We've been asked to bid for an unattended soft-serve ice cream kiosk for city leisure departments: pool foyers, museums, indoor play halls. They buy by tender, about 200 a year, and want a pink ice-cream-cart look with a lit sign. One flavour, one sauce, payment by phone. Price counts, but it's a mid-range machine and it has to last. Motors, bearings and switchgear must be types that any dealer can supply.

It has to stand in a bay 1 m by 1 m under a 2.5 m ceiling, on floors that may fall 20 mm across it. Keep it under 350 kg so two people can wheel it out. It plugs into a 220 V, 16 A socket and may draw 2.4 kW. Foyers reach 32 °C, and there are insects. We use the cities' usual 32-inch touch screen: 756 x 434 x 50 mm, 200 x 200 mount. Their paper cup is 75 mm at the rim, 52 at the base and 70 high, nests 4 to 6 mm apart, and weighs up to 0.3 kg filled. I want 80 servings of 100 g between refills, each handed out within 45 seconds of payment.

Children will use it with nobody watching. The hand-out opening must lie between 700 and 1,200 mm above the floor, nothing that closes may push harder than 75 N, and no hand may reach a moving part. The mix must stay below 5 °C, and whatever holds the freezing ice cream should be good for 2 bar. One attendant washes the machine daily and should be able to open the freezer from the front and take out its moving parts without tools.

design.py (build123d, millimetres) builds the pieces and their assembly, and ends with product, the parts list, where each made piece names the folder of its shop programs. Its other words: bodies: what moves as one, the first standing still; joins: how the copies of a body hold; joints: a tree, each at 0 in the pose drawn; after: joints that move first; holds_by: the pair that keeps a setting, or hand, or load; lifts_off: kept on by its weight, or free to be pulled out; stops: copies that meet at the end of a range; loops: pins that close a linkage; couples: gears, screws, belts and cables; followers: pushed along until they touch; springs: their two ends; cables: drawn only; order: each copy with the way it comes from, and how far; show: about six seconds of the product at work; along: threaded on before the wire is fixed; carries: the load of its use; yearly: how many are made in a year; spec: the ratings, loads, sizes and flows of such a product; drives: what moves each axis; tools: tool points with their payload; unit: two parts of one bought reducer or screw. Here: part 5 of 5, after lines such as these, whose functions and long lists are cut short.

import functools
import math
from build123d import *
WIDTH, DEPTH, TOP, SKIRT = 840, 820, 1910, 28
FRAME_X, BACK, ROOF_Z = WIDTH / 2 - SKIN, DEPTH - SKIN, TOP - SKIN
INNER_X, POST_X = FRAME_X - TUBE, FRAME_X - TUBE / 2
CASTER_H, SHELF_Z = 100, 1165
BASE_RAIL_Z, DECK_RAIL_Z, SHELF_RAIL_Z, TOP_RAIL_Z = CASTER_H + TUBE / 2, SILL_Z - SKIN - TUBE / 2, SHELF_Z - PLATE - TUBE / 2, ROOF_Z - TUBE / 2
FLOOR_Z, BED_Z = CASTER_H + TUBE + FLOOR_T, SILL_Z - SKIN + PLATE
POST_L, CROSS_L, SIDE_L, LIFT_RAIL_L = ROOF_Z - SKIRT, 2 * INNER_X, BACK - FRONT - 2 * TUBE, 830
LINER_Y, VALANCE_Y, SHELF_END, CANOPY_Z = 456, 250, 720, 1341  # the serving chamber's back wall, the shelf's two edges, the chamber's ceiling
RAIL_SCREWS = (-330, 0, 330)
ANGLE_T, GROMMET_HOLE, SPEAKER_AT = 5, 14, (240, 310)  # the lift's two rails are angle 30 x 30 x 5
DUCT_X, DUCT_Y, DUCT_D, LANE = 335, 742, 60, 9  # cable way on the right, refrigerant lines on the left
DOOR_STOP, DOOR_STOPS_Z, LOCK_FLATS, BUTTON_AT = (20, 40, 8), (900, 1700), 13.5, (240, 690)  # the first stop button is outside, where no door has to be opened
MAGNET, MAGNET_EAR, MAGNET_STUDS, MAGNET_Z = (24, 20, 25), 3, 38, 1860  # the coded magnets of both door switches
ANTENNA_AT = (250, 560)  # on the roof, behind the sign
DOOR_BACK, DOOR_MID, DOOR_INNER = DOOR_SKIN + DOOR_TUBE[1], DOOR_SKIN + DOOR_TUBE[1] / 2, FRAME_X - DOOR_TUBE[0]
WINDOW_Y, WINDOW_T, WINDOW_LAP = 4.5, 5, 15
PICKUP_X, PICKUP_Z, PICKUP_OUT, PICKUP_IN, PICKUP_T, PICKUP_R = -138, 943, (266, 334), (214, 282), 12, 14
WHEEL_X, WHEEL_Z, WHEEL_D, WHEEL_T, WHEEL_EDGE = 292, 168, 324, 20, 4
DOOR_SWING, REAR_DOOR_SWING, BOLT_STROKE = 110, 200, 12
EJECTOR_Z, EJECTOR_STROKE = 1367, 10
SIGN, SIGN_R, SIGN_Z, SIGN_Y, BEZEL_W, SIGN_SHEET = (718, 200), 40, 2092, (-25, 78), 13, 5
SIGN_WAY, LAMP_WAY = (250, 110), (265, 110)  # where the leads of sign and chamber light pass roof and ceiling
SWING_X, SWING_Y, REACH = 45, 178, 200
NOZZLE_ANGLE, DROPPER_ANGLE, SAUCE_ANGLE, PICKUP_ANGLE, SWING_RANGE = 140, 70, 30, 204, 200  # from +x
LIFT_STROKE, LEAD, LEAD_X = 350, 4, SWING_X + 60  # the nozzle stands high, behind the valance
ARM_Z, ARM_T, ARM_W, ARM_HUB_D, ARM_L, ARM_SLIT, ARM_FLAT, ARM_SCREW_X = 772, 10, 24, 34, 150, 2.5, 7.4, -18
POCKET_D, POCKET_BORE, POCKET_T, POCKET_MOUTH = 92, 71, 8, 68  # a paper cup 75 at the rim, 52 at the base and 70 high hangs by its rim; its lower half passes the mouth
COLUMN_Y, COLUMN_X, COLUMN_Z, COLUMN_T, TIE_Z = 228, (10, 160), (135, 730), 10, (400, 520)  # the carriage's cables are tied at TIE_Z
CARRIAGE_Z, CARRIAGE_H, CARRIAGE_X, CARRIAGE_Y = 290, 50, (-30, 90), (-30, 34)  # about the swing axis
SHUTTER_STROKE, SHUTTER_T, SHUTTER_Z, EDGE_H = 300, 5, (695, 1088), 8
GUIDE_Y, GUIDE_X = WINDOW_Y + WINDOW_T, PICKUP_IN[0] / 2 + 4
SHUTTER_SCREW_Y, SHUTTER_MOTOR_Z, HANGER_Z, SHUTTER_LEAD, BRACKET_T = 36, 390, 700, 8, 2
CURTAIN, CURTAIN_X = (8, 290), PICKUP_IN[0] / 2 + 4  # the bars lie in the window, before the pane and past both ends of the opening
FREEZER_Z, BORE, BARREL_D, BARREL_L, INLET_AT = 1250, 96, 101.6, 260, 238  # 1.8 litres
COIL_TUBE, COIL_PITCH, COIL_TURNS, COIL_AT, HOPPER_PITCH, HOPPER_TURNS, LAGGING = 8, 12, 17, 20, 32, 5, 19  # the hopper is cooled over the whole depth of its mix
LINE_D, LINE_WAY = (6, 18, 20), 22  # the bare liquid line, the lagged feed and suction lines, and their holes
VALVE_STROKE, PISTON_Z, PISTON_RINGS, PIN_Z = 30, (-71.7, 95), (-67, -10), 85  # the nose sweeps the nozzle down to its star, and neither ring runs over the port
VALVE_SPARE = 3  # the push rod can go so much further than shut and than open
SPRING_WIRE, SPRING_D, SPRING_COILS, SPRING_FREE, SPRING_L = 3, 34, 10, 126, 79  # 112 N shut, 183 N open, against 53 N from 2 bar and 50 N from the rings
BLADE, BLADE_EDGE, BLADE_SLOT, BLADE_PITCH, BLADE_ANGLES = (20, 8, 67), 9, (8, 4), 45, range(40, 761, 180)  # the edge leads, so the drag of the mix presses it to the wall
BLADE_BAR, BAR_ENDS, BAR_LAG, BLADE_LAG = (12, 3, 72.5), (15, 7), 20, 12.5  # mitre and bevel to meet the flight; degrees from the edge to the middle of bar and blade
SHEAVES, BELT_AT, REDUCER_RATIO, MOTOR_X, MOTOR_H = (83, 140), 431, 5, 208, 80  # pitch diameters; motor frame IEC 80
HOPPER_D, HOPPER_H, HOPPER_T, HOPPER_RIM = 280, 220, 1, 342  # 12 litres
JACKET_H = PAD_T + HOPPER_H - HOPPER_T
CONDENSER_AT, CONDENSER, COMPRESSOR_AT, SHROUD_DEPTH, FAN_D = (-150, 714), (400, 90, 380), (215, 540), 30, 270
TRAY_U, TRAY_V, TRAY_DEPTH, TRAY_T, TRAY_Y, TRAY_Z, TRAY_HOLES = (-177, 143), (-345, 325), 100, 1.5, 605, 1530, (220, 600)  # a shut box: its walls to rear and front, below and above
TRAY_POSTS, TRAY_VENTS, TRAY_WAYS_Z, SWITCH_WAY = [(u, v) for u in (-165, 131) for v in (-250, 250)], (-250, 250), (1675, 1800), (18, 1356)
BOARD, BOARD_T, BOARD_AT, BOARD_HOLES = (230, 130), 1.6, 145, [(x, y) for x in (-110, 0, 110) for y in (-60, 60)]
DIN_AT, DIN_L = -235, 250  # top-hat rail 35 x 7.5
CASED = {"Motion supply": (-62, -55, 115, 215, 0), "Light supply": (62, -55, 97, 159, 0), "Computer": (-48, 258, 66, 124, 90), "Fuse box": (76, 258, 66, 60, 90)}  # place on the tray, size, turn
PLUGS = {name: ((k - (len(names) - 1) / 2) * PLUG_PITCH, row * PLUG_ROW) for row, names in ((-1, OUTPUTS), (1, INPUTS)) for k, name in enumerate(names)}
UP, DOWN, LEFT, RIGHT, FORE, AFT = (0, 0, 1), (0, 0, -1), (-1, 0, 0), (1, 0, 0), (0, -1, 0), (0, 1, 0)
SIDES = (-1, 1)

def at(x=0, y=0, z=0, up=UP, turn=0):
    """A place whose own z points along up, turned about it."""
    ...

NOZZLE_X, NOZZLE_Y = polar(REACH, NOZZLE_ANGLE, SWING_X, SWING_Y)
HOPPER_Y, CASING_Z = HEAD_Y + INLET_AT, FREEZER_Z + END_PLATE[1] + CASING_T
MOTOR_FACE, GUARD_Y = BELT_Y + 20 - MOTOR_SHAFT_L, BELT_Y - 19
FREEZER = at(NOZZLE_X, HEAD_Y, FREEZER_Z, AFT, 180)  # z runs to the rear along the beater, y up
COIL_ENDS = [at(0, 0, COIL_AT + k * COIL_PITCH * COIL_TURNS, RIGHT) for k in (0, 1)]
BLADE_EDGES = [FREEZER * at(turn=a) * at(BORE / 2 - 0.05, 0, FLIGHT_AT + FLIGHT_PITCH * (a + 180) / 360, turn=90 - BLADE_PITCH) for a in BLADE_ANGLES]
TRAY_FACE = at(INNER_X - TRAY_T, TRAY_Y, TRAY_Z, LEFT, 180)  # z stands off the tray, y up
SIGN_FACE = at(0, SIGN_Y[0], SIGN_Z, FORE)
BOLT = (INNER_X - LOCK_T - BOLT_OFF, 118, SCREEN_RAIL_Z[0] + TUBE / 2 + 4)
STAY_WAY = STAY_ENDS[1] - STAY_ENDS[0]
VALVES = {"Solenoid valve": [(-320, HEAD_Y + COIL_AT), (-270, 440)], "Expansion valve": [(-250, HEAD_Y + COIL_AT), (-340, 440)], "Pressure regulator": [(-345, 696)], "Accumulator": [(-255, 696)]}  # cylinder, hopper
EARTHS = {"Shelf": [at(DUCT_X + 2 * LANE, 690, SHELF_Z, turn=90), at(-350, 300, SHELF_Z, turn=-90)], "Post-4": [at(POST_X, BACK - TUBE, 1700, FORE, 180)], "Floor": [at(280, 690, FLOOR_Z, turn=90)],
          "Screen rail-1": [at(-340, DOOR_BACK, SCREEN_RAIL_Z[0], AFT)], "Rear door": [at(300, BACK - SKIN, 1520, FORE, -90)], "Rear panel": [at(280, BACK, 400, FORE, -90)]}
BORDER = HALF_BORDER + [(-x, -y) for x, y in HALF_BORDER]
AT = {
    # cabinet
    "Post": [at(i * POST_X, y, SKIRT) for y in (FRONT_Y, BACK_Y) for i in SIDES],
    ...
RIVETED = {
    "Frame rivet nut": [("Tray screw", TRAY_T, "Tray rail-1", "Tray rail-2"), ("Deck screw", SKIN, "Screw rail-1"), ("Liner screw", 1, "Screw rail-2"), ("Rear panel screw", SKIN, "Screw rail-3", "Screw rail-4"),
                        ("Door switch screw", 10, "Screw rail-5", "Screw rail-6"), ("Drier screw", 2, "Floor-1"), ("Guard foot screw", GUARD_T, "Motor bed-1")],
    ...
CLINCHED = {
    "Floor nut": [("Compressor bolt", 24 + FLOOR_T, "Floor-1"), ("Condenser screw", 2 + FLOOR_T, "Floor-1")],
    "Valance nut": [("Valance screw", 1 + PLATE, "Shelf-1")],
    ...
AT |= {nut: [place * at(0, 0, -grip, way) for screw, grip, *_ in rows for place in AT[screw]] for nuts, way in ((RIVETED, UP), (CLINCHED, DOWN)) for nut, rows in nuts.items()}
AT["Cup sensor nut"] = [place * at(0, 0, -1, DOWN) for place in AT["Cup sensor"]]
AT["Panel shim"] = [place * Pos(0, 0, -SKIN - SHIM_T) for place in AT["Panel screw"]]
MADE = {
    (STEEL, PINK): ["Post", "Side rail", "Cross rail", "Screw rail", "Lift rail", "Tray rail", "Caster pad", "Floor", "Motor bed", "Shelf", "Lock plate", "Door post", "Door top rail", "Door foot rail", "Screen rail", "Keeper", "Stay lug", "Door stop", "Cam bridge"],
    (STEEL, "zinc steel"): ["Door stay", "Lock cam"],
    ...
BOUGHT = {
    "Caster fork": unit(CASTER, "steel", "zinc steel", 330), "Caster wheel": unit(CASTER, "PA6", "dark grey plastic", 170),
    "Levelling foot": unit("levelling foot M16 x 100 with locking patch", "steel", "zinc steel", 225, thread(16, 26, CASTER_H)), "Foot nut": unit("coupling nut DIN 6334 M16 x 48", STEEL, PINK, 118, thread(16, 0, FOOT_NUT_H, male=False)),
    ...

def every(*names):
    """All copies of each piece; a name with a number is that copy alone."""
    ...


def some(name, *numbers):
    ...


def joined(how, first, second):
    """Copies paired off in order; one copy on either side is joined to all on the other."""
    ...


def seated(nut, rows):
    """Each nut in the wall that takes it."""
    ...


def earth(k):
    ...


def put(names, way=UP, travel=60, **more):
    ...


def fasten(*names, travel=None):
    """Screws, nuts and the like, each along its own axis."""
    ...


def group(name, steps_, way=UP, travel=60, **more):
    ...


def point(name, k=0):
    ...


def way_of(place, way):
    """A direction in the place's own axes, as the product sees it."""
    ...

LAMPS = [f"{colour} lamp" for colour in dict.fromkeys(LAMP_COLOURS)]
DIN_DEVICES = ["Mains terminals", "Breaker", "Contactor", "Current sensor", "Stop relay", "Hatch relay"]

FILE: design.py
BODIES = {
    "cabinet": every("Post"),
    "door": every("Door skin", "Door post", "Door foot rail", "Door top rail", "Screen rail", "Keeper", *some("Hinge socket leaf", 1, 2, 3), "Lower panel", "Panel screw", "Panel gasket", "Window gasket", "Window", "Window strip", "Strip screw",
                  "Window light", "Pickup frame", "Pickup light", "Screen", "Screen strap", "Screen screw", "Strap screw", "Wheel disc", "Wheel spokes", "Wheel hub", "Wheel screw", "Shutter plate", "Plate screw", "Shutter guide",
                  "Shutter header", "Guide screw", "Limit screw", "Frame screw", "Shutter limit", "Light curtain", "Shutter motor bracket", "Bracket screw", "Shutter motor", "Shutter motor screw", "Shutter buffer",
                  "Junction box", "Box screw", "Door rivet nut", "Guide nut", "Plate nut", "Stay lug-1", "Stay pivot", *earth(5),
                  "Panel shim", "Hatch switch", "Shutter wiper", "Gutter", "Gutter spout", "Gutter screw", "Door magnet-2", *some("Weld stud", 3, 4), *some("Stud nut", 3, 4)),
    "stay": every("Door stay"),
    "shutter": every("Shutter", "Soft edge", "Shutter hanger", "Hanger screw", "Hanger nut", "Shutter nut", "Shutter nut screw"),
    "shutter screw": every("Shutter lead screw"),
    "bolt": every("Door bolt"),
    "ejector": every("Ejector pin"),
    "rear door": every("Rear door", *some("Hinge socket leaf", 4, 5), "Cam lock barrel", "Cam lock nut", "Cam bridge", "Door mesh", *earth(6), "Door magnet-1", *some("Weld stud", 1, 2), *some("Stud nut", 1, 2)),
    **{f"lock cam {k}": [f"Cam lock plug-{k}", f"Lock cam-{k}", f"Cam screw-{k}"] for k in (1, 2)},
    "lift screw": every("Lift lead screw", "Lift bearing inner", "Coupling", "Stepper rotor"),
    "carriage": every("Carriage", "Runner", "Runner screw", "Lift nut", "Lift nut screw", "Swing bearing outer", "Bearing spacer", "Motor seat-2", "Swing motor", *some("Stepper screw", 5, 6, 7, 8), "Stop pin",
                      "Swing home sensor", "Swing sensor screw"),
    "arm": every("Swing shaft", "Swing bearing inner", "Inner spacer", "Circlip", "Swing flag", "Swing coupling", "Swing motor shaft", "Arm", "Arm screw", "Arm set screw", "Cup pocket", "Pocket screw"),
    **{f"scroll {k}": [f"Scroll-{k}", f"Dropper pulley-{k}", f"Pulley screw-{k}"] for k in (1, 2, 3, 4)},
    "dropper rotor": every("Dropper motor shaft", "Dropper pulley-5", "Pulley screw-5"),
    **{f"idler {k}": [f"Idler roller-{k}"] for k in (1, 2)},
    "piston": every("Piston", "Nose seal", "Piston seal", "Piston pin", "Push rod", "Rod collar", "Spring seat-1"),
    "beater": every("Beater shaft", "Beater spider", "Beater pusher", "Blade bar", "Scraper blade", "Shaft seal", "Reducer output"),
    "reducer input": every("Reducer input", "Large sheave", "Sheave screw-1"),
    "beater rotor": every("Beater motor rotor", "Small sheave", "Sheave screw-2"),
    "fan": every("Fan impeller"),
}

JOINS = [
    # the frame and the doors are MIG welded, the skins stitched to them from inside
    *joined("weld", "Side rail", some("Post", 1, 2)), *joined("weld", "Side rail", some("Post", 3, 4)),
    *joined("weld", "Tray rail", "Post-2"), *joined("weld", "Tray rail", "Post-4"), *joined("weld", "Lock plate", "Post-2"), *joined("weld", "Door stop", "Post-3"),
    *[join for rail in ("Cross rail-1", "Screw rail-6", "Screw rail-1") for join in joined("weld", rail, some("Post", 1, 2))],
    *[join for rail in some("Screw rail", 3, 4, 5) for join in joined("weld", rail, some("Post", 3, 4))],
    *[join for rail, k in (("Cross rail-2", 1), ("Cross rail-3", 3), ("Lift rail-2", 3), ("Motor bed", 3), ("Cross rail-4", 5), ("Screw rail-2", 5), ("Shelf", 5), ("Floor", 1), ("Roof", 7)) for join in joined("weld", rail, some("Side rail", k, k + 1))],
    *joined("weld", "Caster pad", some("Side rail", 1, 2)), *joined("weld", "Caster pad", ["Cross rail-1"] * 2 + ["Screw rail-3"] * 2), *joined("weld", "Lift rail-1", "Floor"),
    *joined("weld", "Post", ["Left skin", "Side skin"]), *joined("weld", "Plinth", ["Cross rail-1", "Screw rail-3"]), *joined("weld", "Foot nut", "Caster pad"), *joined("weld", "Stay lug", ["Screen rail-2", "Screw rail-6"]),
    *joined("weld", [host for host, places in EARTHS.items() for _ in places], "Earth stud"), *joined("weld", ["Rear door"] * 2 + ["Screen rail-2"] * 2 + ["Liner"] * 4, "Weld stud"),
    *joined("weld", some("Hinge pin leaf", 1, 2, 3), "Post-1"), *joined("weld", some("Hinge pin leaf", 4, 5), "Post-4"),
    *joined("weld", some("Hinge socket leaf", 1, 2, 3), "Door post-1"), *joined("weld", [*some("Hinge socket leaf", 4, 5), "Cam bridge"], "Rear door"),
    *[join for rail in every("Door foot rail", "Door top rail", "Screen rail", "Door skin") for join in joined("weld", rail, "Door post")], *joined("weld", "Keeper", "Screen rail-1"),
    *joined("weld", "Awning", ["Awning end", "Awning base", "Sign rim"]), *joined("weld", "Awning base", "Awning end"), *joined("weld", "Sign back", "Sign rim"),
    # stainless parts are TIG welded, the coils soldered on
    *joined("weld", "Freezing cylinder", ["Front plate", "Seal housing", "Inlet tube"]), *joined("weld", "Seal housing", "Rear plate"),
    *joined("weld", "Beater shaft", "Beater spider"), *joined("weld", "Beater pusher", ["Beater spider", "Blade bar"]), *joined("weld", "Feed tube", "Hopper spigot"),
    *joined("weld", "Head stud", "Front plate"), *joined("weld", "Inlet tube", "Hopper"), *joined("weld", "Drain dish", ["Drain spout", "Deck"]), *joined("solder", "Cylinder coil", "Freezing cylinder"), *joined("solder", "Hopper coil", "Hopper"),
    # sealant, tape and solvent cement
    *joined("glue", "Deck", "Liner"), *joined("glue", "Window", "Lower panel"), *joined("glue", "Door buffer", "Post-2"), *joined("glue", "Condenser seal", "Panel mesh"),
    *joined("glue", "Door seal", ["Post-1", "Post-2", "Cross rail-1", "Screw rail-6"]), *joined("glue", "Rear door seal", ["Post-3", "Post-4", "Screw rail-4", "Screw rail-5"]), *joined("glue", "Sill seal", "Deck"),
    *joined("glue", "Gutter spout", "Gutter"), *joined("glue", ["Floor mesh", "Panel mesh", "Door mesh"], ["Floor", "Rear panel", "Rear door", "Rear door"]),
    *joined("glue", ["Window gasket", "Panel gasket"], "Door skin"), *joined("glue", "Window light", some("Window strip", 1, 2)), *joined("glue", ["Pickup light", "Light curtain"], "Pickup frame"),
    *joined("glue", "Wheel spokes", "Wheel disc"), *joined("glue", "Wheel hub", "Wheel spokes"), *joined("glue", "Soft edge", "Shutter"), *joined("glue", "Shutter wiper", ["Window", "Gutter"]),
    *joined("glue", "Shutter buffer", "Shutter motor bracket"), *joined("glue", ["Sign bezel", "Sign block"], "Sign face"), *joined("glue", LAMPS, "Sign face"), *joined("glue", "Sign light", "Sign back"),
    *joined("glue", "Chamber light", "Valance"), *joined("glue", "Cup tube", "Tube flange"), *joined("glue", ["Left lagging", "Right lagging"], "Front plate"),
    *joined("glue", "Hopper jacket", ["Freezer casing", "Hopper", "Hopper lagging"]), *joined("glue", "Hopper lagging", "Hopper"), *joined("glue", "Lid lagging", "Hopper lid"),
    *joined("press", "Awning nut", "Awning base"), *joined("press", "Fan nut", "Fan shroud"), *joined("press", "Board standoff", "Tray"), *[join for nuts in (RIVETED | CLINCHED).items() for join in seated(*nuts)],
    # the lead screw's bearings are a light press on its ends, with retaining compound
    *joined("press", "Lift bearing outer", "Bearing block"), *joined("press", "Lift bearing inner", "Lift lead screw"), *joined("press", "Swing bearing outer", "Carriage"),
    # the swing shaft goes in by hand, with retaining compound, so that no force passes the balls
    *joined("glue", "Swing bearing inner", "Swing shaft"),
    *joined("press", "Swing flag", "Swing shaft"), *joined("press", "Stop pin", "Carriage"), *joined("press", "Shaft seal", "Beater shaft"),
    # the spring clips of the rail-mounted devices and of the piston's pin aren't drawn
    *joined("clamp", "Arm", "Swing shaft"), *joined("clamp", "Coupling", ["Stepper rotor", "Lift lead screw"]), *joined("clamp", "Swing coupling", ["Swing motor shaft", "Swing shaft"]), *joined("clamp", DIN_DEVICES, "DIN rail"),
    *joined("snap", "Duct grommet", "Motor bed"), *joined("snap", "Floor plug", "Floor"), *joined("snap", "Wiper", "Deck collar"), *joined("snap", "Cable grommet", ["Awning base", "Sign rim", "Tray"]), *joined("snap", "Tray grommet", "Tray"),
    *joined("clamp", "Piston pin", "Piston"), *joined("clamp", "Rod collar", "Push rod"),
    *joined("rests", "Saucer", "Deck"), *joined("rests", "Waste can", "Floor"), *joined("rests", "Sauce bottle", "Shelf"), *joined("rests", "Hopper lid", "Hopper"),
    *joined("rests", "Hopper spigot", "Hopper"), *joined("rests", "Tube cap", "Cup tube"),
]

ROUND_POST = [[0, -15, 0], [-80, 0, 0], [0, 100, 0]]
FRAME_STEPS = [
    put("Post"), put(some("Side rail", 1, 9), LEFT), put(some("Side rail", 2, 10), RIGHT), put("Cross rail-1", FORE), put("Screw rail-3", AFT), put("Cross rail-2", DOWN), put("Caster pad", DOWN), put("Foot nut", DOWN), put("Plinth", DOWN, 90),
    *group("floor", [put("Floor"), *fasten("Floor nut")], UP, POST_L), put("Lift rail-1"), put("Side rail-3", LEFT), put("Side rail-4", RIGHT), put("Lift rail-2", DOWN), put("Screw rail-1", FORE), put("Screw rail-4", AFT), put("Cross rail-3"),
    put("Motor bed", UP, 1200), put("Side rail-5", LEFT), put("Side rail-6", RIGHT), put(["Screw rail-2", "Cross rail-4"]), *group("shelf", [put("Shelf"), *fasten("Valance nut")]), put("Side rail-7", LEFT), put(["Side rail-8", "Tray rail"], RIGHT),
    put("Screw rail-6", FORE), put("Screw rail-5", AFT), put("Lock plate", LEFT), put("Door stop", RIGHT), put("Stay lug-2", DOWN), put("Roof"), put("Left skin", LEFT), put("Side skin", RIGHT),
    put(some("Hinge pin leaf", 1, 2, 3), LEFT), put(some("Hinge pin leaf", 4, 5), AFT), *fasten(*some("Earth stud", 1, 2, 4), "Frame rivet nut"), put("Earth stud-3", path=ROUND_POST), put("Door buffer", FORE),
]
LIFT_STEPS = [
    put("Column"), put(["Profile rail", "Runner"], FORE), *fasten("Rail screw", "Lift home sensor", travel=30),
    *group("foot block", [put("Bearing block-1"), put(["Lift bearing outer-1", "Lift bearing inner-1"]), put("Lift buffer-1")], FORE, 90), *fasten("Block screw-1", "Block screw-2"),
    *group("carriage", [
        put("Carriage"), put("Stop pin"), put(["Swing bearing outer-2", "Swing bearing inner-2"], DOWN), put("Bearing spacer", DOWN), put("Inner spacer", DOWN), put(["Swing bearing outer-1", "Swing bearing inner-1"], DOWN),
        *group("swing shaft", [put("Swing shaft"), *fasten("Swing flag", travel=30)], UP, 90), put("Circlip", DOWN, 30), put("Swing home sensor"), *fasten("Swing sensor screw"),
        put(["Lift lead screw", "Lift nut"], DOWN, 450), *fasten("Lift nut screw", travel=70),
        put("Motor seat-2", DOWN), put("Swing coupling", DOWN), put(["Swing motor", "Swing motor shaft"], DOWN), *fasten(*some("Stepper screw", 5, 6, 7, 8))], UP, 560),
    *fasten("Runner screw", travel=70),
    # the lead screw's bare lower end stands on the anvil, and a sleeve through the head block presses on the inner ring, so that no force passes the balls
    *group("head block", [put("Bearing block-2"), put(["Lift bearing outer-2", "Lift bearing inner-2"], DOWN), put("Lift buffer-2", DOWN)], UP, 60), *fasten("Block screw-3", "Block screw-4"),
    put("Motor seat-1", DOWN), put("Coupling", DOWN), put(["Stepper stator", "Stepper rotor"], DOWN), *fasten(*some("Stepper screw", 1, 2, 3, 4)),
]
FREEZER_STEPS = [
    put("Freezing cylinder"), put("Front plate", FORE), put("Cylinder coil", AFT, 260), put("Inlet tube"), put("Seal housing", AFT), put("Rear plate", AFT), put("Head stud", FORE),
    put("Hopper jacket"), *group("hopper", [put("Hopper"), put("Hopper coil", DOWN, 200)], UP, JACKET_H), put("Left lagging", LEFT, 120), put("Right lagging", RIGHT, 120),
    put("Reducer spacer", AFT), put(["Reducer case", "Reducer output", "Reducer input"], AFT), *fasten("Reducer bolt"),
    put("Freezer casing", FORE, 460), *fasten("Casing screw"), put("Hopper lagging", in_place="poured"),
]
# the beater is welded in a jig and straightened between centres; then its journals are ground, and its flight is turned true to them
BEATER_STEPS = [
    put("Beater shaft"), put("Beater spider", FORE, 260), put("Beater pusher", FORE, 260),
    *[put(f"Blade bar-{k + 1}", way_of(FREEZER * at(turn=a - BAR_LAG), RIGHT), 20) for k, a in enumerate(BLADE_ANGLES)], put("Shaft seal", AFT, 100),
    *[put(f"Scraper blade-{k + 1}", way_of(edge, (1, 0, 0.2)), 25) for k, edge in enumerate(BLADE_EDGES)],
]
DOOR_STEPS = [
    put("Door skin"), put("Door post", AFT), put(["Door foot rail", "Door top rail", "Screen rail"], AFT), put(["Keeper", "Stay lug-1", "Earth stud-5", *some("Weld stud", 3, 4)], AFT), put(some("Hinge socket leaf", 1, 2, 3), LEFT), *fasten("Door rivet nut"),
    put("Wheel disc", FORE), *fasten("Wheel screw"), put("Wheel spokes", FORE), put("Wheel hub", FORE), put("Panel gasket", AFT), put("Lower panel", AFT), put("Panel shim", AFT), *fasten("Panel screw"),
    put("Window gasket", AFT), put("Window", AFT), put("Window strip", AFT), *fasten("Strip screw"), put(["Window light", "Shutter wiper-1"], AFT),
    *group("pickup frame", [put("Pickup frame"), put("Pickup light", AFT), put("Light curtain", AFT)], FORE), *group("shutter plate", [put("Shutter plate"), *fasten("Guide nut", "Plate nut")], AFT), *fasten("Plate screw"),
    *group("shutter", [put("Shutter"), put("Soft edge"), *group("hanger", [put("Shutter hanger"), *fasten("Hanger nut")], AFT), *fasten("Hanger screw"), put("Shutter guide-1", LEFT), put("Shutter guide-2", RIGHT), put("Shutter header")], AFT),
    put("Shutter limit", RIGHT), put("Hatch switch", LEFT), put("Junction box", AFT), *fasten("Frame screw", "Guide screw", "Limit screw", "Box screw"),
    *group("shutter drive", [put(["Shutter motor", "Shutter lead screw", "Shutter nut"]), put("Shutter motor bracket", UP, 390), *fasten("Shutter motor screw"), put("Shutter buffer")], AFT),
    *fasten("Bracket screw", "Shutter nut screw"), *group("gutter", [put("Gutter"), put("Gutter spout", DOWN), put("Shutter wiper-2", FORE)], AFT), *fasten("Gutter screw"),
    put("Screen", AFT), put(["Screen strap", "Door magnet-2"], AFT), *fasten("Screen screw", "Strap screw", *earth(5)[1:], *some("Stud nut", 3, 4)),
]
ORDER = [
    *FRAME_STEPS, put(["Caster fork", "Caster wheel"], DOWN), *fasten("Caster bolt"), put("Levelling foot", DOWN, 80), put("Duct grommet"), put("Floor plug", DOWN),
    put("Compressor", AFT, 450), *fasten("Compressor bolt"), put("Filter drier", AFT, 120), *fasten("Drier screw"), put("Speaker"), *fasten("Speaker screw"),
    *group("condenser", [put("Fan shroud"), *fasten("Fan nut"), put(["Fan frame", "Fan impeller"], FORE), *fasten("Fan screw"), put("Condenser", AFT), *fasten("Shroud screw")], AFT, 260), *fasten("Condenser screw"), put("Floor mesh"),
    *group("liner", [put("Liner"), *fasten(*some("Weld stud", 5, 6, 7, 8))], path=[[0, 0, 0.2], [0, -420, 0]]), *fasten("Liner screw", "Shelf rivet nut"),
    put("Liner hatch", AFT), *fasten(*some("Stud nut", 5, 6, 7, 8)), *fasten("Cup sensor", "Cup sensor nut", travel=40),
    put(["Beater motor", "Beater motor rotor"], path=[[0, 0, 1], [0, 340, 0]]), put("Motor washer", DOWN), *fasten("Motor bolt", travel=90), *fasten("Motor nut", travel=11),
    *group("lift", LIFT_STEPS, path=[[0, -30, 0], [0, 0, 630], [0, -230, 0]]), *fasten("Column screw"),
    *group("deck", [put("Deck"), *group("dish", [put("Drain dish"), put("Drain spout", DOWN)], DOWN), *group("collar", [put("Deck collar"), put("Collar seal", DOWN)]), *fasten("Collar washer", "Collar screw"), put("Wiper")], path=[[0, 0, 50], [0, -450, 0]]), *fasten("Deck screw"), put("Sill seal", FORE),
    put("Drip pan", AFT, 480), put(["Outlet seal", "Pad seal"]), put("Pan outlet"), *fasten("Outlet nut", travel=70), put(list(VALVES)), *fasten("Valve screw", travel=170),
    *group("freezer", FREEZER_STEPS, path=[[0, 0, 10], [0, 580, 0]]), put(some("Freezer screw", 1, 2), DOWN, 80), put(some("Freezer screw", 3, 4), DOWN, 80),
    *group("guard", [put("Guard plate"), put("Guard post", AFT), *fasten(*some("Guard screw", 1, 2))], AFT, 100), *fasten(*some("Guard screw", 3, 4), "Guard foot screw"),
    put(["Large sheave", "Small sheave"], AFT), *fasten("Sheave screw"), put("V-belt", in_place="wound"), put("Guard cover", AFT), *fasten("Cover screw"),
    *fasten(*some("Earth lug", 1, 2, 4), *some("Earth nut", 1, 2, 4)),
    *[put(copy, path=ROUND_POST) for copy in earth(3)[1:]],
    *group("tray", [put("Tray"), put(["Board standoff", "Case nut", "DIN rail nut"], RIGHT), put(list(CASED), LEFT), *fasten("Case screw"), put("Control board", LEFT), *fasten("Board screw"),
                    *group("switchgear", [put("DIN rail"), *[put(copy, FORE, DIN_L) for copy in every(*DIN_DEVICES)]], LEFT), *fasten("DIN rail screw"),
                    put("Tray post", LEFT), *fasten("Tray post screw", "Tray grommet", "Cable grommet-3"), *fasten("Wash switch", "Stop button-2", *some("Button nut", 2, 3), travel=50)], path=[[-10, 0, 0], [0, 380, 0]]), *fasten("Tray screw", travel=120),
    put("Tray cover", path=[[-20, 0, 0], [0, 380, 0]]), *fasten("Tray cover screw"),
    *group("feed tube", [put("Hopper spigot"), put("Feed tube"), put("Spigot seal", DOWN)], UP, 245),
    *group("lid", [put("Hopper lid"), put("Float switch", DOWN), *fasten("Float nut"), put("Lid lagging"), put("Lid knob"), *fasten("Knob screw")], UP, 215),
    *group("beater", BEATER_STEPS, FORE, 340),
    *group("head", [put("Head"), put("Head seal", AFT), *group("nozzle", [put("Nozzle"), put("Nozzle seal")], DOWN), *fasten("Nozzle screw"), *fasten("Cylinder probe", travel=60),
                    *group("piston", [put("Piston"), put("Piston seal", DOWN, 70), put("Nose seal", DOWN)], UP, 150)], FORE, 90), *fasten("Hand nut"),
    *group("valve drive", [put("Valve bracket"), put(["Push rod case", "Push rod"], UP, 130), *fasten("Push rod screw"), *[put(copy, DOWN, 130) for copy in ("Spring seat-2", "Valve spring-1", "Spring seat-1", "Rod collar-1")]], UP, 80),
    *fasten("Valve bracket screw"), put("Piston pin", RIGHT, 30),
    put("Dropper plate-1"), put("Dropper post"), *fasten("Dropper foot screw"), *[step for k in (1, 2, 3, 4) for step in group(f"scroll {k}", [put(f"Scroll-{k}"), put(f"Dropper pulley-{k}"), *fasten(f"Pulley screw-{k}")])],
    put("Dropper belt", in_place="wound"), put("Dropper pulley-5", FORE, 12),  # the closed belt is laid on slack, and the motor's pulley hung in its loop
    *group("dropper top", [put("Dropper plate-2"), put(["Idler stud", "Idler roller"], DOWN), put(["Dropper motor", "Dropper motor shaft"]), *fasten("Dropper motor screw"), put("Stack sensor"), *fasten("Stack sensor screw")]), *fasten("Pulley screw-5", "Dropper screw"),
    *group("cup tube", [put("Tube flange"), put("Cup tube"), put("Cup stack", UP, 600), put("Tube cap")], path=[[0, 0, 100], [0, -400, 0]]), *fasten("Tube screw"),
    put(["Sauce nozzle", "Sauce pump", "Sauce bottle"]), *fasten("Sauce nut"), *fasten("Pump screw", travel=260),
    put("Saucer"),
    *group("arm", [put("Arm"), put("Cup pocket"), *fasten("Pocket screw")]), *fasten("Arm set screw", "Arm screw"), *group("valance", [put("Valance"), put("Chamber light", DOWN)], FORE, 220), *fasten("Valance screw"), put("Waste can", FORE, 200),
    *fasten("Lead plug", "Antenna"), put("Antenna nut", path=[[0, 0, -50], [0, 300, 0]]),
    put("Rear door switch", path=[[0, -20, 0], [0, 0, -80], [0, 80, 0]]), put("Door switch screw-1", path=[[0, -24, 0], [0, 0, -80], [0, 80, 0]]),
    put("Front door switch", path=[[0, 20, 0], [0, 0, -80], [0, -80, 0]]), put("Door switch screw-2", path=[[0, 24, 0], [0, 0, -80], [0, -80, 0]]), put(["Ejector case", "Ejector pin"], FORE, 90), put("Ejector screw", path=[[-20, 0, 0], [0, -140, 0]]),
    *group("rear panel", [put("Rear panel"), put("Panel mesh", FORE), put("Condenser seal", FORE), *fasten(*earth(7), "Mains gland", "Gland nut"), *fasten("Stop button-1", "Button nut-1", travel=50)], AFT), *fasten("Rear panel screw"), put("Mains plug"),
    put("Door seal", FORE), put("Rear door seal", AFT),
    *group("door", DOOR_STEPS, turn={"at": point("Hinge pin leaf"), "axis": DOWN, "angle": 90}, path=[[0, 0, 35], [0, -200, 0]]), put(["Bolt solenoid", "Door bolt"], path=[[0, 0, 20], [-140, 0, 0], [0, 750, 0]]), *fasten("Solenoid screw", travel=110),
    *[put(name, path=[[0, 0, -30], [0, 760, 0]]) for name in ("Door stay", "Stay pivot", "Stay pin")],
    *group("awning", [put("Awning base"), *fasten("Awning nut"), put("Cable grommet-1"), put("Awning"), put("Awning end-1", LEFT), put("Awning end-2", RIGHT), *group("sign box", [put("Sign rim"), put("Sign back", AFT), put("Cable grommet-2")], UP, 150), put("Sign light", FORE, 120),
                      *group("sign face", [put("Sign face"), put("Sign bezel", FORE), put([*LAMPS, "Sign block"], AFT, 30)], FORE), *fasten("Sign screw")]), *fasten(*some("Awning screw", 1, 2, 3), travel=55),
    put("Awning screw-4", path=[[0, 0, -55], [-150, 0, 0], [0, 760, 0]]),
    *group("rear door", [put("Rear door"), put(some("Hinge socket leaf", 4, 5), AFT), put("Cam bridge", FORE), *fasten(*some("Weld stud", 1, 2), *earth(6), "Door magnet-1", *some("Stud nut", 1, 2)),
                         put(["Cam lock barrel", "Cam lock plug"], AFT), *fasten("Cam lock nut", travel=35), put("Lock cam", FORE), *fasten("Cam screw"), put("Door mesh", FORE)],
           turn={"at": point("Hinge pin leaf", 3), "axis": DOWN, "angle": 90}, path=[[0, 0, 35], [0, 200, 0]]),
]


def to_x(x):
    return x, None, None


def to_y(y):
    return None, y, None


def to_z(z):
    return None, None, z


def cable(d, finish, *legs):
    """Each leg is a body and the corners that the cable is tied along; it hangs free from one leg to the next."""
    through = []
    for body, *corners_ in legs:
        points = [Vector(*corners_[0])]
        for corner in corners_[1:]:
            points.append(Vector(*[old if new is None else new for old, new in zip(points[-1], corner)]))
        ways = [(b - a).normalized() for a, b in zip(points, points[1:])]
        marks = [(points[0], ways[0])]
        for corner, before, after in zip(points[1:], ways, ways[1:]):
            back = BEND * d * math.tan(math.radians(before.get_angle(after)) / 2)
            marks += [(corner - before * back, before), (corner + after * back, after)]
        through += [[body, [round(v, 2) for v in place], [round(v, 4) for v in way]] for place, way in [*marks, (points[-1], ways[-1])]]
    return {"d": d, "finish": finish, "through": through}


def fixed(d, finish, *corners_):
    return cable(d, finish, ("cabinet", *corners_))


def on_door(d, finish, *corners_):
    return cable(d, finish, ("door", *corners_))


def on_tray(u, v, h):
    return tuple((TRAY_FACE * Pos(u, v, h)).position)


def plug(name):
    return on_tray(PLUGS[name][0], BOARD_AT + PLUGS[name][1], 10 - TRAY_T + BOARD_T)


def near(name, k=0, x=0, y=0, z=0):
    """A point beside a copy's origin."""
    return tuple(AT[name][k].position + Vector(x, y, z))


def terminal(name, end, h, along=0, k=0):
    """On the upper (1) or lower (-1) face of a rail-mounted device."""
    return near(name, k, -h, along, 41 * end)


def lug(k, out=0):
    """The end of an earth lug's barrel, or a point in line with it."""
    return tuple((AT["Earth lug"][k - 1] * Pos(17 + out, 0, 2.5)).position)


def fuse(u, v):
    return on_tray(CASED["Fuse box"][0] + u, CASED["Fuse box"][1] + v, 30)


def lamp_link(first, second):
    """The string's two cores from one lamp's body to the next."""
    a, b = (SIGN_FACE * Pos(*p, -15) for p in (first, second))
    side = (b.position - a.position).normalized() * 7.5
    return fixed(4, HOSE, tuple(a.position + side), tuple(b.position - side))


def lane(column, row):
    """A place in the right-hand duct."""
    return DUCT_X + LANE * column, DUCT_Y + LANE * row


def duct(column, row, z):
    """Off the board, and at height z over to one lane of the right-hand duct."""
    return to_x(lane(column, row)[0]), to_z(z), to_y(lane(column, row)[1])


def ahead(column, row):
    """Off the board, and into one lane of the lower grommet in the tray's front wall."""
    return to_x(DUCT_X + LANE * column), to_z(TRAY_WAYS_Z[0] + LANE * row)


def over(column):
    """How far a lane of the duct stands off the tray."""
    return INNER_X - TRAY_T - lane(column, 0)[0]


def links(d, first, second, z, end, *heights):
    """Live and neutral, as single cores between two rail-mounted devices: each is a name and a copy."""
    return [fixed(d, MAINS, terminal(first[0], end, h, k=first[1]), to_z(z), to_y(near(*second)[1]), terminal(second[0], end, h, k=second[1])) for h in heights]


def to_plug(k, side=1):
    """Down beside a plug, and into it by a loop that hangs free: the slack to unscrew it."""
    x, _, z = near("Lead plug", k, z=30)
    return to_z(z + 20), to_x(x + 40 * side), to_z(z + 80), to_x(x), to_z(z)


def coil_end(k):
    return tuple((FREEZER * COIL_ENDS[k] * Pos(0, 0, BARREL_D / 2 + COIL_TUBE)).position)


def hopper_coil_end(k):
    return near("Hopper coil", x=-HOPPER_D / 2 - HOPPER_T - COIL_TUBE, z=k * HOPPER_PITCH * HOPPER_TURNS)


BEND, MAINS, POWER, SIGNAL, EARTH, COPPER, LAGGED, HOSE = 3.4, "black rubber", "#d86a20 rubber", "grey rubber", "#58a838 rubber", "copper", "black foam", "white rubber"
ROOF_RUN = ROOF_Z - 14

# Rails
#   220 V 16 A: plug, gland and terminals in 2.5 mm2 to the breaker's lower face, which takes nothing else. All loads leave its upper face, in 1.5 mm2: both supplies, and the upper faces of both contactors.
#   From its lower face contactor 1 feeds compressor (4.5 A) and fan (0.2 A), and contactor 2 the beater motor (5 A). The live core to contactor 2 runs through the current sensor, which has its mains terminals above and its output below.
#   24 V 14.6 A from the motion supply, by a 7.5 A fuse, to the control board. Behind the stop relay (10 A) it feeds the drives and contactor 2; both stop buttons and both door switches drop that relay.
#   Lift and swing lie behind the hatch relay as well, which the hatch switch holds in only while the shutter is shut. The high-pressure cut-out lies in series with the coil of contactor 1.
#   For the wash, the key switch bridges the front door's switch at the stop relay and drops the hatch relay: with that door open, beater and draw valve are run from the screen into a bucket under the nozzle, and lift and swing stay dead.
#   The coil of contactor 2 is fed through the link in the probe's socket, so the beater can't run once the head is unplugged.
#   On the board the coils have a fuse of 2 A, the door box one of 0.75 A, and the sensors, the head's link and the 5 V regulator 0.5 A each.
#   12 V 12.5 A from the light supply, by a fuse each: screen and window lights 4.6 A (7.5 A, on 1 mm2), computer 1 A (2 A), chamber light 0.6 A (2 A), sign 2.2 A (3 A). 5 V 0.5 A is made on the board.
#   Earth goes from the terminals to the tray by their rail, and to a stud on the shelf; both doors and the rear panel have a strap of their own.
# Drivers and inputs, each on the board's plug of that name
#   lift, swing (1.3 A) and shutter (0.45 A): DRV8825 each, with an enable and a fault line of its own. Push rod (0.9 A): DRV8871, regulated to the position that the rod's potentiometer gives; 0.55 A holds the valve open.
#   Shutter brake, dropper, pump, bolt, two refrigerant valves, two contactor coils, the pickup light: a MOSFET and diode each.
#   lift home, swing home, cup present, cup taken, stack, pressure, float, waste, the dropper's encoder, and through the door box both shutter limits and the light curtain: pulled-up inputs.
#   The beater's current, which stops the freezing at serving firmness, the push rod's position, and the temperatures of ice cream and hopper: analogue inputs.
#   The computer talks to the board by a serial line, and its modem has a coaxial lead to the antenna on the roof.
# At a door's hinge each cable hangs in a bow between its two ties, which straightens as the door opens.
# The cable ties, on the frame, under the roof and at both ends of each loop, aren't drawn
CABLES = [
    # mains and earth
    fixed(10, MAINS, near("Mains plug", x=60), (lane(1, -1)[0], None, 200), to_y(lane(1, -1)[1]), to_z(1200), (None, near("Mains terminals")[1], 1226), terminal("Mains terminals", -1, over(1))),
    *[fixed(3.6, MAINS, terminal("Mains terminals", 1, h), to_z(1352), to_y(near("Mains terminals", y=26)[1]), to_z(1238), to_y(near("Breaker")[1]), terminal("Breaker", -1, h)) for h in (12, 18)],
    *links(3, ("Breaker", 0), ("Contactor", 0), 1348, 1, 42, 46), *links(3, ("Breaker", 0), ("Contactor", 1), 1348, 1, 8),
    *links(3, ("Breaker", 0), ("Current sensor", 0), 1348, 1, 12), *links(3, ("Current sensor", 0), ("Contactor", 1), 1348, 1, 30),
    fixed(8, MAINS, terminal("Breaker", 1, 18, 9), to_z(TRAY_Z + CASED["Motion supply"][1] - CASED["Motion supply"][3] / 2)),
    fixed(8, MAINS, on_tray(CASED["Motion supply"][0] + CASED["Motion supply"][2] / 2, -120, 18), on_tray(CASED["Light supply"][0] - CASED["Light supply"][2] / 2, -120, 18)),
    fixed(8, MAINS, terminal("Contactor", -1, over(-2)), to_z(1225), to_y(lane(-2, 0)[1]), to_z(560), to_y(370), to_x(COMPRESSOR_AT[0]), to_z(243), near("Compressor", y=-130, z=110)),
    fixed(5, MAINS, near("Compressor", x=-35, y=-118, z=110), to_x(CONDENSER_AT[0]), to_z(FLOOR_Z + CONDENSER[2] / 2), near("Fan frame", y=-74)),
    fixed(8, MAINS, terminal("Contactor", -1, over(-2), k=1), to_z(1215), to_y(lane(-2, -1)[1]), to_z(1020), (MOTOR_X, MOTOR_FACE - 95, None), near("Beater motor", y=-95, z=120)),
    fixed(3, EARTH, terminal("Mains terminals", -1, over(2), 7), to_z(1235), (*lane(2, -1), 1215), to_z(lug(1)[2]), lug(1)),
    cable(3, EARTH, ("cabinet", lug(2), to_y(270), to_x(-386), to_z(1720), to_y(90), to_z(1690), to_y(102)), ("door", (-376, 78, 1352), to_y(66), to_x(-290), to_z(lug(5)[2]), lug(5, 12), lug(5))),
    cable(3, EARTH, ("cabinet", lug(3), to_x(370), (None, 800, 1675), to_x(358)), ("rear door", (343, 800, 1360), to_x(355), to_z(1330), lug(6)[:2] + (None,), lug(6))),
    fixed(3, EARTH, lug(4), to_y(760), to_z(300), to_y(lug(7)[1]), lug(7)),
    # 24 V and the stop circuits
    fixed(5, POWER, on_tray(-10, 40, 30), to_x(300), to_z(fuse(-20, -22)[2]), to_y(fuse(-20, -22)[1]), fuse(-20, -22)),
    fixed(5, POWER, fuse(0, -22), to_x(293), to_z(plug("supply")[2]), to_y(plug("supply")[1]), plug("supply")),
    fixed(6, POWER, plug("stop"), to_x(lane(0, 0)[0]), to_z(1440), to_y(near("Stop relay")[1]), terminal("Stop relay", 1, over(0))),
    fixed(6, POWER, plug("hatch"), to_x(lane(1, 0)[0]), to_z(1425), to_y(near("Hatch relay")[1]), terminal("Hatch relay", 1, over(1))),
    fixed(4, POWER, plug("contactors"), to_x(lane(2, 0)[0]), to_z(1400), (None, near("Contactor")[1], 1360), terminal("Contactor", 1, over(2))),
    fixed(4, POWER, terminal("Contactor", 1, 20, -8), to_z(1352), to_y(near("Contactor", 1)[1]), terminal("Contactor", 1, 20, k=1)),
    fixed(4, SIGNAL, plug("current"), to_x(lane(-3, 0)[0]), to_z(1440), (None, near("Hatch relay", y=-20)[1], 1400), to_z(1228), (lane(-2, 0)[0], near("Current sensor")[1], None), terminal("Current sensor", -1, over(-2))),
    fixed(5, SIGNAL, terminal("Stop relay", -1, over(0)), to_z(1228), to_y(lane(0, -2)[1]), to_z(712), (BUTTON_AT[0], None, BUTTON_AT[1]), near("Stop button", y=-45)),
    fixed(4, SIGNAL, terminal("Stop relay", 1, SWITCH_WAY[0] + 2.1), to_z(SWITCH_WAY[1]), to_y(444), to_z(MAGNET_Z), to_y(140), to_x(RAIL_SCREWS[2]), near("Front door switch", y=10, z=MAGNET_Z - TOP_RAIL_Z)),
    fixed(4, SIGNAL, terminal("Stop relay", 1, SWITCH_WAY[0] - 2.1), to_z(SWITCH_WAY[1]), to_y(408), to_z(ROOF_RUN - 7), to_x(RAIL_SCREWS[0]), to_y(740), to_z(MAGNET_Z), near("Rear door switch", y=-10, z=MAGNET_Z - TOP_RAIL_Z)),
    fixed(4, SIGNAL, near("Wash switch", y=45), to_y(near("Stop relay", y=-7)[1]), to_z(1380), to_x(terminal("Stop relay", 1, 32)[0]), terminal("Stop relay", 1, 32, -7)),
    fixed(4, SIGNAL, near("Wash switch", y=38, z=-11), to_z(1380), to_x(terminal("Hatch relay", 1, 32)[0]), terminal("Hatch relay", 1, 32, -7)),
    fixed(4, SIGNAL, near("Stop button", 1, y=45), to_y(near("Stop relay", y=7)[1]), to_z(1380), to_x(terminal("Stop relay", 1, 32)[0]), terminal("Stop relay", 1, 32, 7)),
    # lift and swing; the carriage's two cables hang in a loop from the middle of its stroke
    fixed(5, POWER, plug("lift"), *duct(2, 0, 1590), to_z(660), to_y(SWING_Y), to_z(180), to_x(LEAD_X + 28.2)),
    fixed(4, SIGNAL, plug("lift home"), *duct(-1, 0, 1685), to_z(650), to_y(300), to_x(COLUMN_X[0] + 15), to_z(CARRIAGE_Z + 15), near("Lift home sensor", y=24)),
    cable(5, POWER, ("cabinet", plug("swing"), *duct(0, 0, 1590), to_z(675), to_y(290), to_x(COLUMN_X[0] - 3), to_y(COLUMN_Y + 3), to_z(TIE_Z[0])), ("carriage", (-8, SWING_Y + 10, 160), to_z(182), to_x(SWING_X - 28.2))),
    cable(4, SIGNAL, ("cabinet", plug("swing home"), *duct(-1, 1, 1693), to_z(630), to_y(280), to_x(COLUMN_X[0] - 9), to_y(COLUMN_Y + 3), to_z(TIE_Z[1])), ("carriage", (-4, 163, 325), to_z(CARRIAGE_Z + CARRIAGE_H + 4), to_x(14.5))),
    # dropper, freezer and sauce; those that cross the cabinet run under the roof, behind the cup tube
    fixed(5, POWER, plug("dropper"), *ahead(0, -1), to_y(436), to_z(1620), near("Dropper motor")[:2] + (None,), near("Dropper motor", z=88)),
    fixed(4, SIGNAL, plug("stack"), *ahead(1, 1), to_y(270), to_z(1290), to_x(150), to_y(near("Stack sensor")[1]), to_z(near("Stack sensor", z=4)[2]), near("Stack sensor", x=10, z=4)),
    fixed(4, SIGNAL, plug("cup present"), *duct(-1, -1, 1677), to_z(near("Cup sensor")[2]), (280, 690, None), to_x(near("Cup sensor")[0]), near("Cup sensor", y=35)),
    fixed(4, SIGNAL, plug("cup taken"), *duct(-1, -2, 1669), to_z(1080), to_y(680), to_x(PICKUP_X), to_z(near("Cup sensor", 1)[2]), near("Cup sensor", 1, y=35)),
    fixed(5, POWER, plug("push rod"), *ahead(-1, -1), to_y(418), to_z(ROOF_RUN), to_x(NOZZLE_X), to_y(NOZZLE_Y - 20), near("Push rod case", y=-20, z=120)),
    fixed(4, SIGNAL, plug("probe"), *ahead(0, 1), to_y(260), to_z(1300), to_x(-10), to_z(FREEZER_Z), (-45, near("Cylinder probe", y=-9)[1], None), near("Cylinder probe", x=5, y=-9)),
    fixed(4, SIGNAL, plug("float"), *ahead(-1, 1), to_y(446), to_z(ROOF_RUN), to_x(near("Lead plug", 1, x=80)[0]), to_y(HOPPER_Y), *to_plug(1)),
    fixed(5, SIGNAL, plug("pressure"), *duct(2, 1, 1685), to_z(530), near("Filter drier")[:2] + (None,), near("Filter drier", z=175)),
    fixed(4, SIGNAL, plug("waste"), *duct(0, 2, 1690), to_z(600), to_y(340), to_x(near("Waste can")[0]), to_y(near("Waste can")[1]), near("Waste can", z=345)),
    *[fixed(4, POWER, plug(name), *ahead(-2, k - 1), to_y(y), to_z(ROOF_RUN), to_x(near("Solenoid valve", k)[0]), *more, near("Solenoid valve", k, z=80))
      for k, (name, y, *more) in enumerate((("cylinder valve", 425, to_y(near("Solenoid valve")[1])), ("hopper valve", near("Solenoid valve", 1)[1])))],
    fixed(4, POWER, plug("pump"), *ahead(1, -1), to_y(400), to_z(1300), near("Sauce pump")[:2] + (None,), near("Sauce pump", z=85)),
    fixed(4, POWER, plug("bolt"), *ahead(2, -1), to_y(170), to_z(BOLT[2] + 45), to_y(BOLT[1] + 15)),
    # shutter with its brake, and the door box with the hatch switch's two lines: two loops at the door's hinge, below the deck
    cable(6, POWER, ("cabinet", plug("shutter"), *duct(0, -1, 1580), to_z(684), to_y(112), to_x(-378), to_y(66), to_z(640), to_y(88)), ("door", (-376, 62, 300), to_y(40), to_x(-295), to_z(SHUTTER_MOTOR_Z - 20), to_x(PICKUP_X - 21))),
    cable(7, SIGNAL, ("cabinet", plug("door box"), *duct(0, 1, 1672), to_z(666), to_y(120), to_x(-366), to_y(66), to_z(615), to_y(92)), ("door", (-355, 56, 268), to_y(30), to_x(PICKUP_X - 38))),
    *[on_door(4, SIGNAL, near("Junction box", x=38, y=22, z=12 - 8 * k), to_x(8 + 6 * k), to_z(near("Shutter limit", k)[2]), near("Shutter limit", k, x=4.5, y=4)) for k in (0, 1)],
    on_door(4, SIGNAL, near("Junction box", x=-38, y=22, z=8), to_x(-284), to_z(near("Hatch switch")[2]), near("Hatch switch", x=-4.5, y=4)),
    *[on_door(3, SIGNAL, near("Junction box", x=38 * i, y=1.55, z=-16), to_x(PICKUP_X + i * (GUIDE_X - 2)), to_z(PICKUP_Z - CURTAIN[1] / 2 + 3)) for i in SIDES],
    *[on_door(1, HOSE, near("Junction box", x=-38, y=2.1, z=16 + i), to_x(PICKUP_X - 105 + i), to_z(PICKUP_Z - PICKUP_IN[1] / 2 - 8 - i), to_x(PICKUP_X - 90), to_y(WINDOW_Y - 1)) for i in SIDES],
    # 12 V, screen and lights
    fixed(5, POWER, on_tray(96, 10, 30), to_x(300), to_z(fuse(20, -22)[2]), fuse(20, -22)),
    fixed(4, POWER, fuse(-20, 0), to_x(325), to_y(TRAY_Y + 5), on_tray(-5, 258, 30)),
    fixed(4, SIGNAL, plug("computer"), to_x(342), on_tray(5, 238, INNER_X - TRAY_T - 342), on_tray(5, 238, 30)),
    fixed(3, MAINS, on_tray(-60, 270, 30), to_x(DUCT_X - 24), to_y(445), to_x(ANTENNA_AT[0]), to_y(ANTENNA_AT[1]), near("Antenna", z=-14)),
    fixed(4, SIGNAL, on_tray(-95, 258, 30), to_x(lane(-1, 2)[0]), to_y(lane(-1, 2)[1]), to_z(615), to_y(SPEAKER_AT[1]), to_x(SPEAKER_AT[0]), near("Speaker", z=34)),
    cable(6, SIGNAL, ("cabinet", on_tray(-40, 270, 30), to_x(333), to_y(370), to_z(ROOF_RUN), to_y(124), to_x(-378), to_z(1845), to_y(146)), ("door", (-360, 70, 1440), to_y(DOOR_BACK))),
    cable(5, POWER, ("cabinet", fuse(-20, 22), to_x(340), to_y(385), to_z(ROOF_RUN - 9), to_y(132), to_x(-366), to_z(1845), to_y(152)), ("door", (-335, 70, 1440), to_y(DOOR_BACK))),
    *[on_door(4, POWER, (-250 + 8 * i, DOOR_BACK, 1430), to_y(66), to_z(CANOPY_Z + 12), to_y(GUIDE_Y + 4), to_x(near("Window light", k)[0]), near("Window light", k, y=2.5, z=270)) for k, i in enumerate(SIDES)],
    fixed(4, POWER, fuse(0, 0), to_x(335), to_y(160), to_z(1700), to_x(near("Lead plug", x=-80)[0]), to_y(LAMP_WAY[1]), *to_plug(0, -1)),
    fixed(4, POWER, fuse(20, 0), to_x(343), to_y(SIGN_WAY[1]), to_x(SIGN_WAY[0]), to_z(TOP + 35), to_y(SIGN_Y[1] - 25), to_z(SIGN_Z - 40), near("Sign light", x=SIGN_WAY[0], y=-10)),
    fixed(4, POWER, near("Sign light", x=300, y=-5), to_x(320), to_z(SIGN_Z + 40), near("Sign light", 1, x=300, y=-5)),
    fixed(4, POWER, near("Sign light", 1, x=-290, y=-10), to_y(45), (BORDER[0][0], 20, SIGN_Z + BORDER[0][1]), to_y(SIGN_Y[0] + 20)),
    *[lamp_link(*pair) for pair in zip(BORDER, BORDER[1:])],
    # brazed refrigerant lines: compressor, condenser and drier; then for each coil a solenoid valve and an expansion valve of its own
    fixed(8, COPPER, near("Compressor", x=-98, z=167), to_x(84), to_z(480), to_y(760), to_x(CONDENSER_AT[0] + CONDENSER[0] / 2)),
    fixed(6, COPPER, (CONDENSER_AT[0] + CONDENSER[0] / 2, near("Filter drier")[1], 170), near("Filter drier", x=-21, z=170 - FLOOR_Z)),
    fixed(LINE_D[0], COPPER, near("Filter drier", y=-21, z=85), to_y(665), to_z(560), to_x(-DUCT_X - 19), to_y(DUCT_Y - 4), to_z(900), (-380, None, 1000), to_z(SHELF_Z + 20), to_y(near("Solenoid valve")[1]), near("Solenoid valve", x=-14, z=20)),
    fixed(LINE_D[0], COPPER, near("Filter drier", y=-21, z=105), to_y(680), to_z(548), to_x(-DUCT_X - 12), to_y(DUCT_Y + 14), to_z(900), (-305, DUCT_Y + 3, 1000), to_z(SHELF_Z + 20), to_y(540),
          near("Solenoid valve", 1, y=50, z=20), near("Solenoid valve", 1, y=14, z=20)),
    *[fixed(LINE_D[0], COPPER, near("Solenoid valve", k, x=-14 * i, z=20), near("Expansion valve", k, x=13 * i, z=20)) for k, i in enumerate(SIDES)],
    # all that is cold is lagged: the hopper's coil returns through the pressure regulator, which keeps its wall above freezing, and both through the accumulator
    fixed(LINE_D[1], LAGGED, near("Expansion valve", x=13, z=FREEZER_Z - SHELF_Z), coil_end(0)),
    fixed(LINE_D[1], LAGGED, near("Expansion valve", 1, y=13, z=FREEZER_Z - SHELF_Z), to_y(HOPPER_Y), to_z(hopper_coil_end(0)[2]), hopper_coil_end(0)),
    fixed(LINE_D[2], LAGGED, coil_end(1), to_x(near("Accumulator")[0]), near("Accumulator", y=-32, z=FREEZER_Z - SHELF_Z)),
    fixed(LINE_D[1], LAGGED, hopper_coil_end(1), to_x(near("Pressure regulator")[0]), to_y(near("Pressure regulator")[1]), near("Pressure regulator", z=110)),
    fixed(LINE_D[1], LAGGED, near("Pressure regulator", x=16, z=60), near("Accumulator", x=-32, z=60)),
    fixed(LINE_D[2], LAGGED, near("Accumulator"), to_z(1050), (-DUCT_X + 10, DUCT_Y + 8, 880), to_z(625), to_y(COMPRESSOR_AT[1]), to_x(COMPRESSOR_AT[0]), near("Compressor", z=280)),
    # each expansion valve's capillary goes to its bulb, which is strapped to its own coil's outlet under the lagging
    fixed(2, COPPER, near("Expansion valve", z=112), to_z(1295), to_y(coil_end(1)[1]), to_x(-200), to_z(FREEZER_Z + LINE_D[2] / 2)),
    fixed(2, COPPER, near("Expansion valve", 1, z=112), to_z(1570), to_y(HOPPER_Y), to_x(-295), to_z(hopper_coil_end(1)[2] + LINE_D[1] / 2)),
    # sauce and drain hoses
    fixed(6, HOSE, near("Sauce bottle", z=3), to_z(1430), to_x(near("Sauce pump")[0]), to_z(SHELF_Z + 73), near("Sauce pump", y=29, z=73)),
    fixed(6, HOSE, near("Sauce pump", x=-29, z=73), to_x(270), near("Sauce nozzle", z=73), near("Sauce nozzle", z=28)),
    fixed(18, HOSE, near("Drain spout", z=-30), to_z(640), near("Waste can", x=70, z=430), near("Waste can", x=70, z=353)),
    fixed(12, HOSE, near("Pan outlet", z=-32), to_z(1080), (-DUCT_X, DUCT_Y - 17, 850), to_z(700), (None, 300, 650), near("Waste can", x=-70, z=480), near("Waste can", x=-70, z=353)),
]

product = {
    "name": "Soft-serve vending kiosk",
    "yearly": 200,
    "pieces": {**{name: {"folder": name.lower().replace(" ", "_"), "material": material, "finish": finish} for (material, finish), names in MADE.items() for name in names}, **BOUGHT},
    "bodies": BODIES,
    "joins": JOINS,
    "joints": [
        # the casters' swivels and wheels are not listed, since the kiosk works on its feet
        # the controller swings a cup only with the lift 45 or more above its stop, and homes both axes before each sale
        {"name": "lift", "type": "slide", "on": "cabinet", "moves": "carriage", "at": point("Runner"), "axis": UP, "range": [0, LIFT_STROKE]},
        {"name": "lift screw", "type": "hinge", "on": "cabinet", "moves": "lift screw", "at": point("Lift lead screw"), "axis": UP},
        {"name": "swing", "type": "hinge", "on": "carriage", "moves": "arm", "at": point("Bearing spacer"), "axis": UP, "range": [PICKUP_ANGLE - SWING_RANGE - NOZZLE_ANGLE, PICKUP_ANGLE - NOZZLE_ANGLE]},
        *[{"name": "cup release" if k == 1 else f"scroll {k}", "type": "hinge", "on": "cabinet", "moves": f"scroll {k}", "at": point("Dropper pulley", k - 1), "axis": UP} for k in (1, 2, 3, 4)],
        {"name": "dropper rotor", "type": "hinge", "on": "cabinet", "moves": "dropper rotor", "at": point("Dropper motor"), "axis": UP},
        *[{"name": f"idler {k}", "type": "hinge", "on": "cabinet", "moves": f"idler {k}", "at": point("Idler roller", k - 1), "axis": UP} for k in (1, 2)],
        {"name": "draw valve", "type": "slide", "on": "cabinet", "moves": "piston", "at": point("Piston"), "axis": UP, "range": [0, VALVE_STROKE + VALVE_SPARE]},
        {"name": "beater", "type": "hinge", "on": "cabinet", "moves": "beater", "at": point("Reducer output"), "axis": AFT},
        {"name": "reducer input", "type": "hinge", "on": "cabinet", "moves": "reducer input", "at": point("Large sheave"), "axis": AFT},
        {"name": "beater rotor", "type": "hinge", "on": "cabinet", "moves": "beater rotor", "at": point("Beater motor"), "axis": AFT},
        {"name": "fan", "type": "hinge", "on": "cabinet", "moves": "fan", "at": point("Fan impeller"), "axis": FORE},
        {"name": "bolt", "type": "slide", "on": "cabinet", "moves": "bolt", "at": point("Door bolt"), "axis": UP, "range": [0, BOLT_STROKE]},
        # the front door comes off its pins only when open, with its stay and the awning unscrewed
        {"name": "door", "type": "hinge", "on": "cabinet", "moves": "door", "at": point("Hinge pin leaf", 1), "axis": DOWN, "range": [0, DOOR_SWING], "after": {"bolt": BOLT_STROKE}, "holds_by": ["Door bolt-1", "Keeper-1"]},
        {"name": "stay", "type": "hinge", "on": "door", "moves": "stay", "at": point("Door stay"), "axis": UP},
        {"name": "ejector", "type": "slide", "on": "cabinet", "moves": "ejector", "at": point("Ejector pin"), "axis": FORE, "range": [-2, EJECTOR_STROKE]},
        # the hatch switch takes the power off lift and swing unless the shutter is shut, and the light curtain stops its closing
        {"name": "shutter", "type": "slide", "on": "door", "moves": "shutter", "at": point("Shutter nut"), "axis": DOWN, "range": [0, SHUTTER_STROKE]},
        {"name": "shutter screw", "type": "hinge", "on": "door", "moves": "shutter screw", "at": point("Shutter motor"), "axis": UP},
        {"name": "rear door", "type": "hinge", "on": "cabinet", "moves": "rear door", "at": point("Hinge pin leaf", 3), "axis": DOWN, "range": [0, REAR_DOOR_SWING], "lifts_off": True, "holds_by": "hand"},
        *[{"name": f"rear lock {k}", "type": "hinge", "on": "rear door", "moves": f"lock cam {k}", "at": point("Cam lock plug", k - 1), "axis": AFT, "range": [0, 90], "holds_by": [f"Cam lock plug-{k}", f"Cam lock barrel-{k}"]} for k in (1, 2)],
    ],
    "springs": [{"copy": "Valve spring-1", "from": ["piston", point("Valve spring")], "to": ["cabinet", near("Valve spring", z=SPRING_L)]}],
    "loops": [{"between": ["stay", "cabinet"], "type": "slot", "at": near("Stay pin", z=-6), "axis": UP, "along": list(STAY_WAY.normalized())}],
    "couples": [
        {"follows": "lift screw", "drive": "lift", "ratio": -360 / LEAD, "between": ["Lift lead screw-1", "Lift nut-1"], "unit": True},
        {"follows": "shutter screw", "drive": "shutter", "ratio": 360 / SHUTTER_LEAD, "between": ["Shutter lead screw-1", "Shutter nut-1"], "unit": True},
        {"follows": "reducer input", "drive": "beater", "ratio": REDUCER_RATIO, "between": ["Reducer input-1", "Reducer output-1"], "unit": True},
        {"follows": "beater rotor", "drive": "reducer input", "between": ["Small sheave-1", "Large sheave-1"], "belt": "V-belt-1"},
        *[{"follows": name, "drive": "cup release", "between": [f"Dropper pulley-{k}", "Dropper pulley-1"], "belt": "Dropper belt-1"} for k, name in ((2, "scroll 2"), (3, "scroll 3"), (4, "scroll 4"), (5, "dropper rotor"))],
        *[{"follows": f"idler {k}", "drive": "cup release", "between": [f"Idler roller-{k}", "Dropper pulley-1"], "belt": "Dropper belt-1", "crossed": True} for k in (1, 2)],
    ],
    "followers": [{"joint": "ejector", "between": ["Ejector pin-1", "Screen rail-1"], "toward": 1}],
    "stops": [
        {"joint": "lift", "at": 0, "between": ["Carriage-1", "Lift buffer-1"]}, {"joint": "lift", "at": LIFT_STROKE, "between": ["Carriage-1", "Lift buffer-2"]},
        {"joint": "swing", "at": PICKUP_ANGLE - NOZZLE_ANGLE, "between": ["Swing flag-1", "Stop pin-1"]}, {"joint": "swing", "at": PICKUP_ANGLE - SWING_RANGE - NOZZLE_ANGLE, "between": ["Swing flag-1", "Stop pin-2"]},
        {"joint": "shutter", "at": 0, "between": ["Soft edge-1", "Shutter header-1"]}, {"joint": "shutter", "at": SHUTTER_STROKE, "between": ["Shutter-1", "Shutter buffer-1"]},
        {"joint": "door", "at": DOOR_SWING, "between": ["Door stay-1", "Stay pin-1"]}, {"joint": "rear door", "at": 0, "between": ["Rear door-1", "Door stop-1"]},
    ],
    "drives": [
        # at 1.3 A and an eighth of a step the motor gives 0.25 N m at rest and 0.19 at 900 rpm; on a lead of 4, at 35%, that is 140 and 100 N
        {"joint": "lift", "by": ["Stepper stator-1", "Stepper rotor-1"], "rated": 100, "peak": 140, "speed": 60},
        # the same motor through 10:1, at 90%; arm and load weigh 11 times the rotor
        {"joint": "swing", "by": ["Swing motor-1", "Swing motor shaft-1"], "rated": 2.0, "peak": 2.3, "speed": 90},
        {"joint": "cup release", "by": ["Dropper motor-1", "Dropper motor shaft-1"], "rated": 0.8, "peak": 2, "speed": 270},
        {"joint": "draw valve", "by": ["Push rod case-1", "Push rod-1"], "rated": 250, "peak": 300, "speed": 15},
        # 5.1 N m x 140 / 83 x 5 at 90%; 166 rpm
        {"joint": "beater", "by": ["Beater motor-1", "Beater motor rotor-1"], "rated": 38, "peak": 70, "speed": 996},
        # at 0.45 A the motor gives 0.11 N m at most; on a lead of 8, at 60%, that is 50 N. Its brake holds 580 N
        {"joint": "shutter", "by": ["Shutter motor-1", "Shutter lead screw-1"], "rated": 40, "peak": 50, "speed": 90, "brake": True},
        {"joint": "fan", "by": ["Fan frame-1", "Fan impeller-1"], "rated": 0.1, "peak": 0.15, "speed": 8400},
        {"joint": "bolt", "by": ["Bolt solenoid-1", "Door bolt-1"], "rated": 20, "peak": 30, "speed": 100},
    ],
    "tools": [{"on": "Cup pocket-1", "at": [NOZZLE_X, NOZZLE_Y, ARM_Z + ARM_T + POCKET_T], "payload_kg": 0.3}],
    "carries": [{"on": ["Hopper-1"], "newtons": 130}, {"on": ["Cup pocket-1"], "newtons": 3}],
    "cables": CABLES,
    "order": ORDER,
    "show": [
        {"light": True, "move": {"lift": 340, "swing": DROPPER_ANGLE - NOZZLE_ANGLE}, "seconds": 1},
        {"move": {"cup release": 360}, "seconds": 0.5},
        {"move": {"swing": 0, "lift": LIFT_STROKE}, "seconds": 0.6},
        {"move": {"draw valve": VALVE_STROKE, "beater": 180}, "seconds": 0.4},
        {"move": {"lift": 250, "beater": 900, "fan": 1440}, "seconds": 1, "steady": True},
        {"move": {"draw valve": 0}, "seconds": 0.3},
        {"move": {"swing": SAUCE_ANGLE - NOZZLE_ANGLE}, "seconds": 0.6},
        {"move": {"lift": 90, "swing": PICKUP_ANGLE - NOZZLE_ANGLE}, "seconds": 0.8},
        {"move": {"lift": 0}, "seconds": 0.3},
        {"move": {"swing": 0}, "seconds": 0.4},
        {"move": {"shutter": SHUTTER_STROKE}, "seconds": 0.8},
    ],
    "spec": {"grams": 250000, "size": [2 * WHEEL_X + WHEEL_D, None, SIGN_Z + SIGN[1] / 2], "volts": 220, "watts": 2400,
             "loads": [{"joint": "beater", "newton_metres": 38}, {"in": "Freezing cylinder-1", "bar": 2}],
             # the mix runs into the cylinder by its own weight; the auger's pressure draws it
             "flows": [{"of": "ice cream mix", "bar": 0.02, "in": near("Hopper", x=40, z=20), "out": near("Hopper", z=-85), "bore": 3.5},
                       {"of": "ice cream mix", "bar": 1, "in": near("Hopper spigot", z=-15), "out": near("Nozzle", z=-8.5), "open": {"draw valve": VALVE_STROKE}, "shut": {"draw valve": 0}, "bore": 6}]},
}
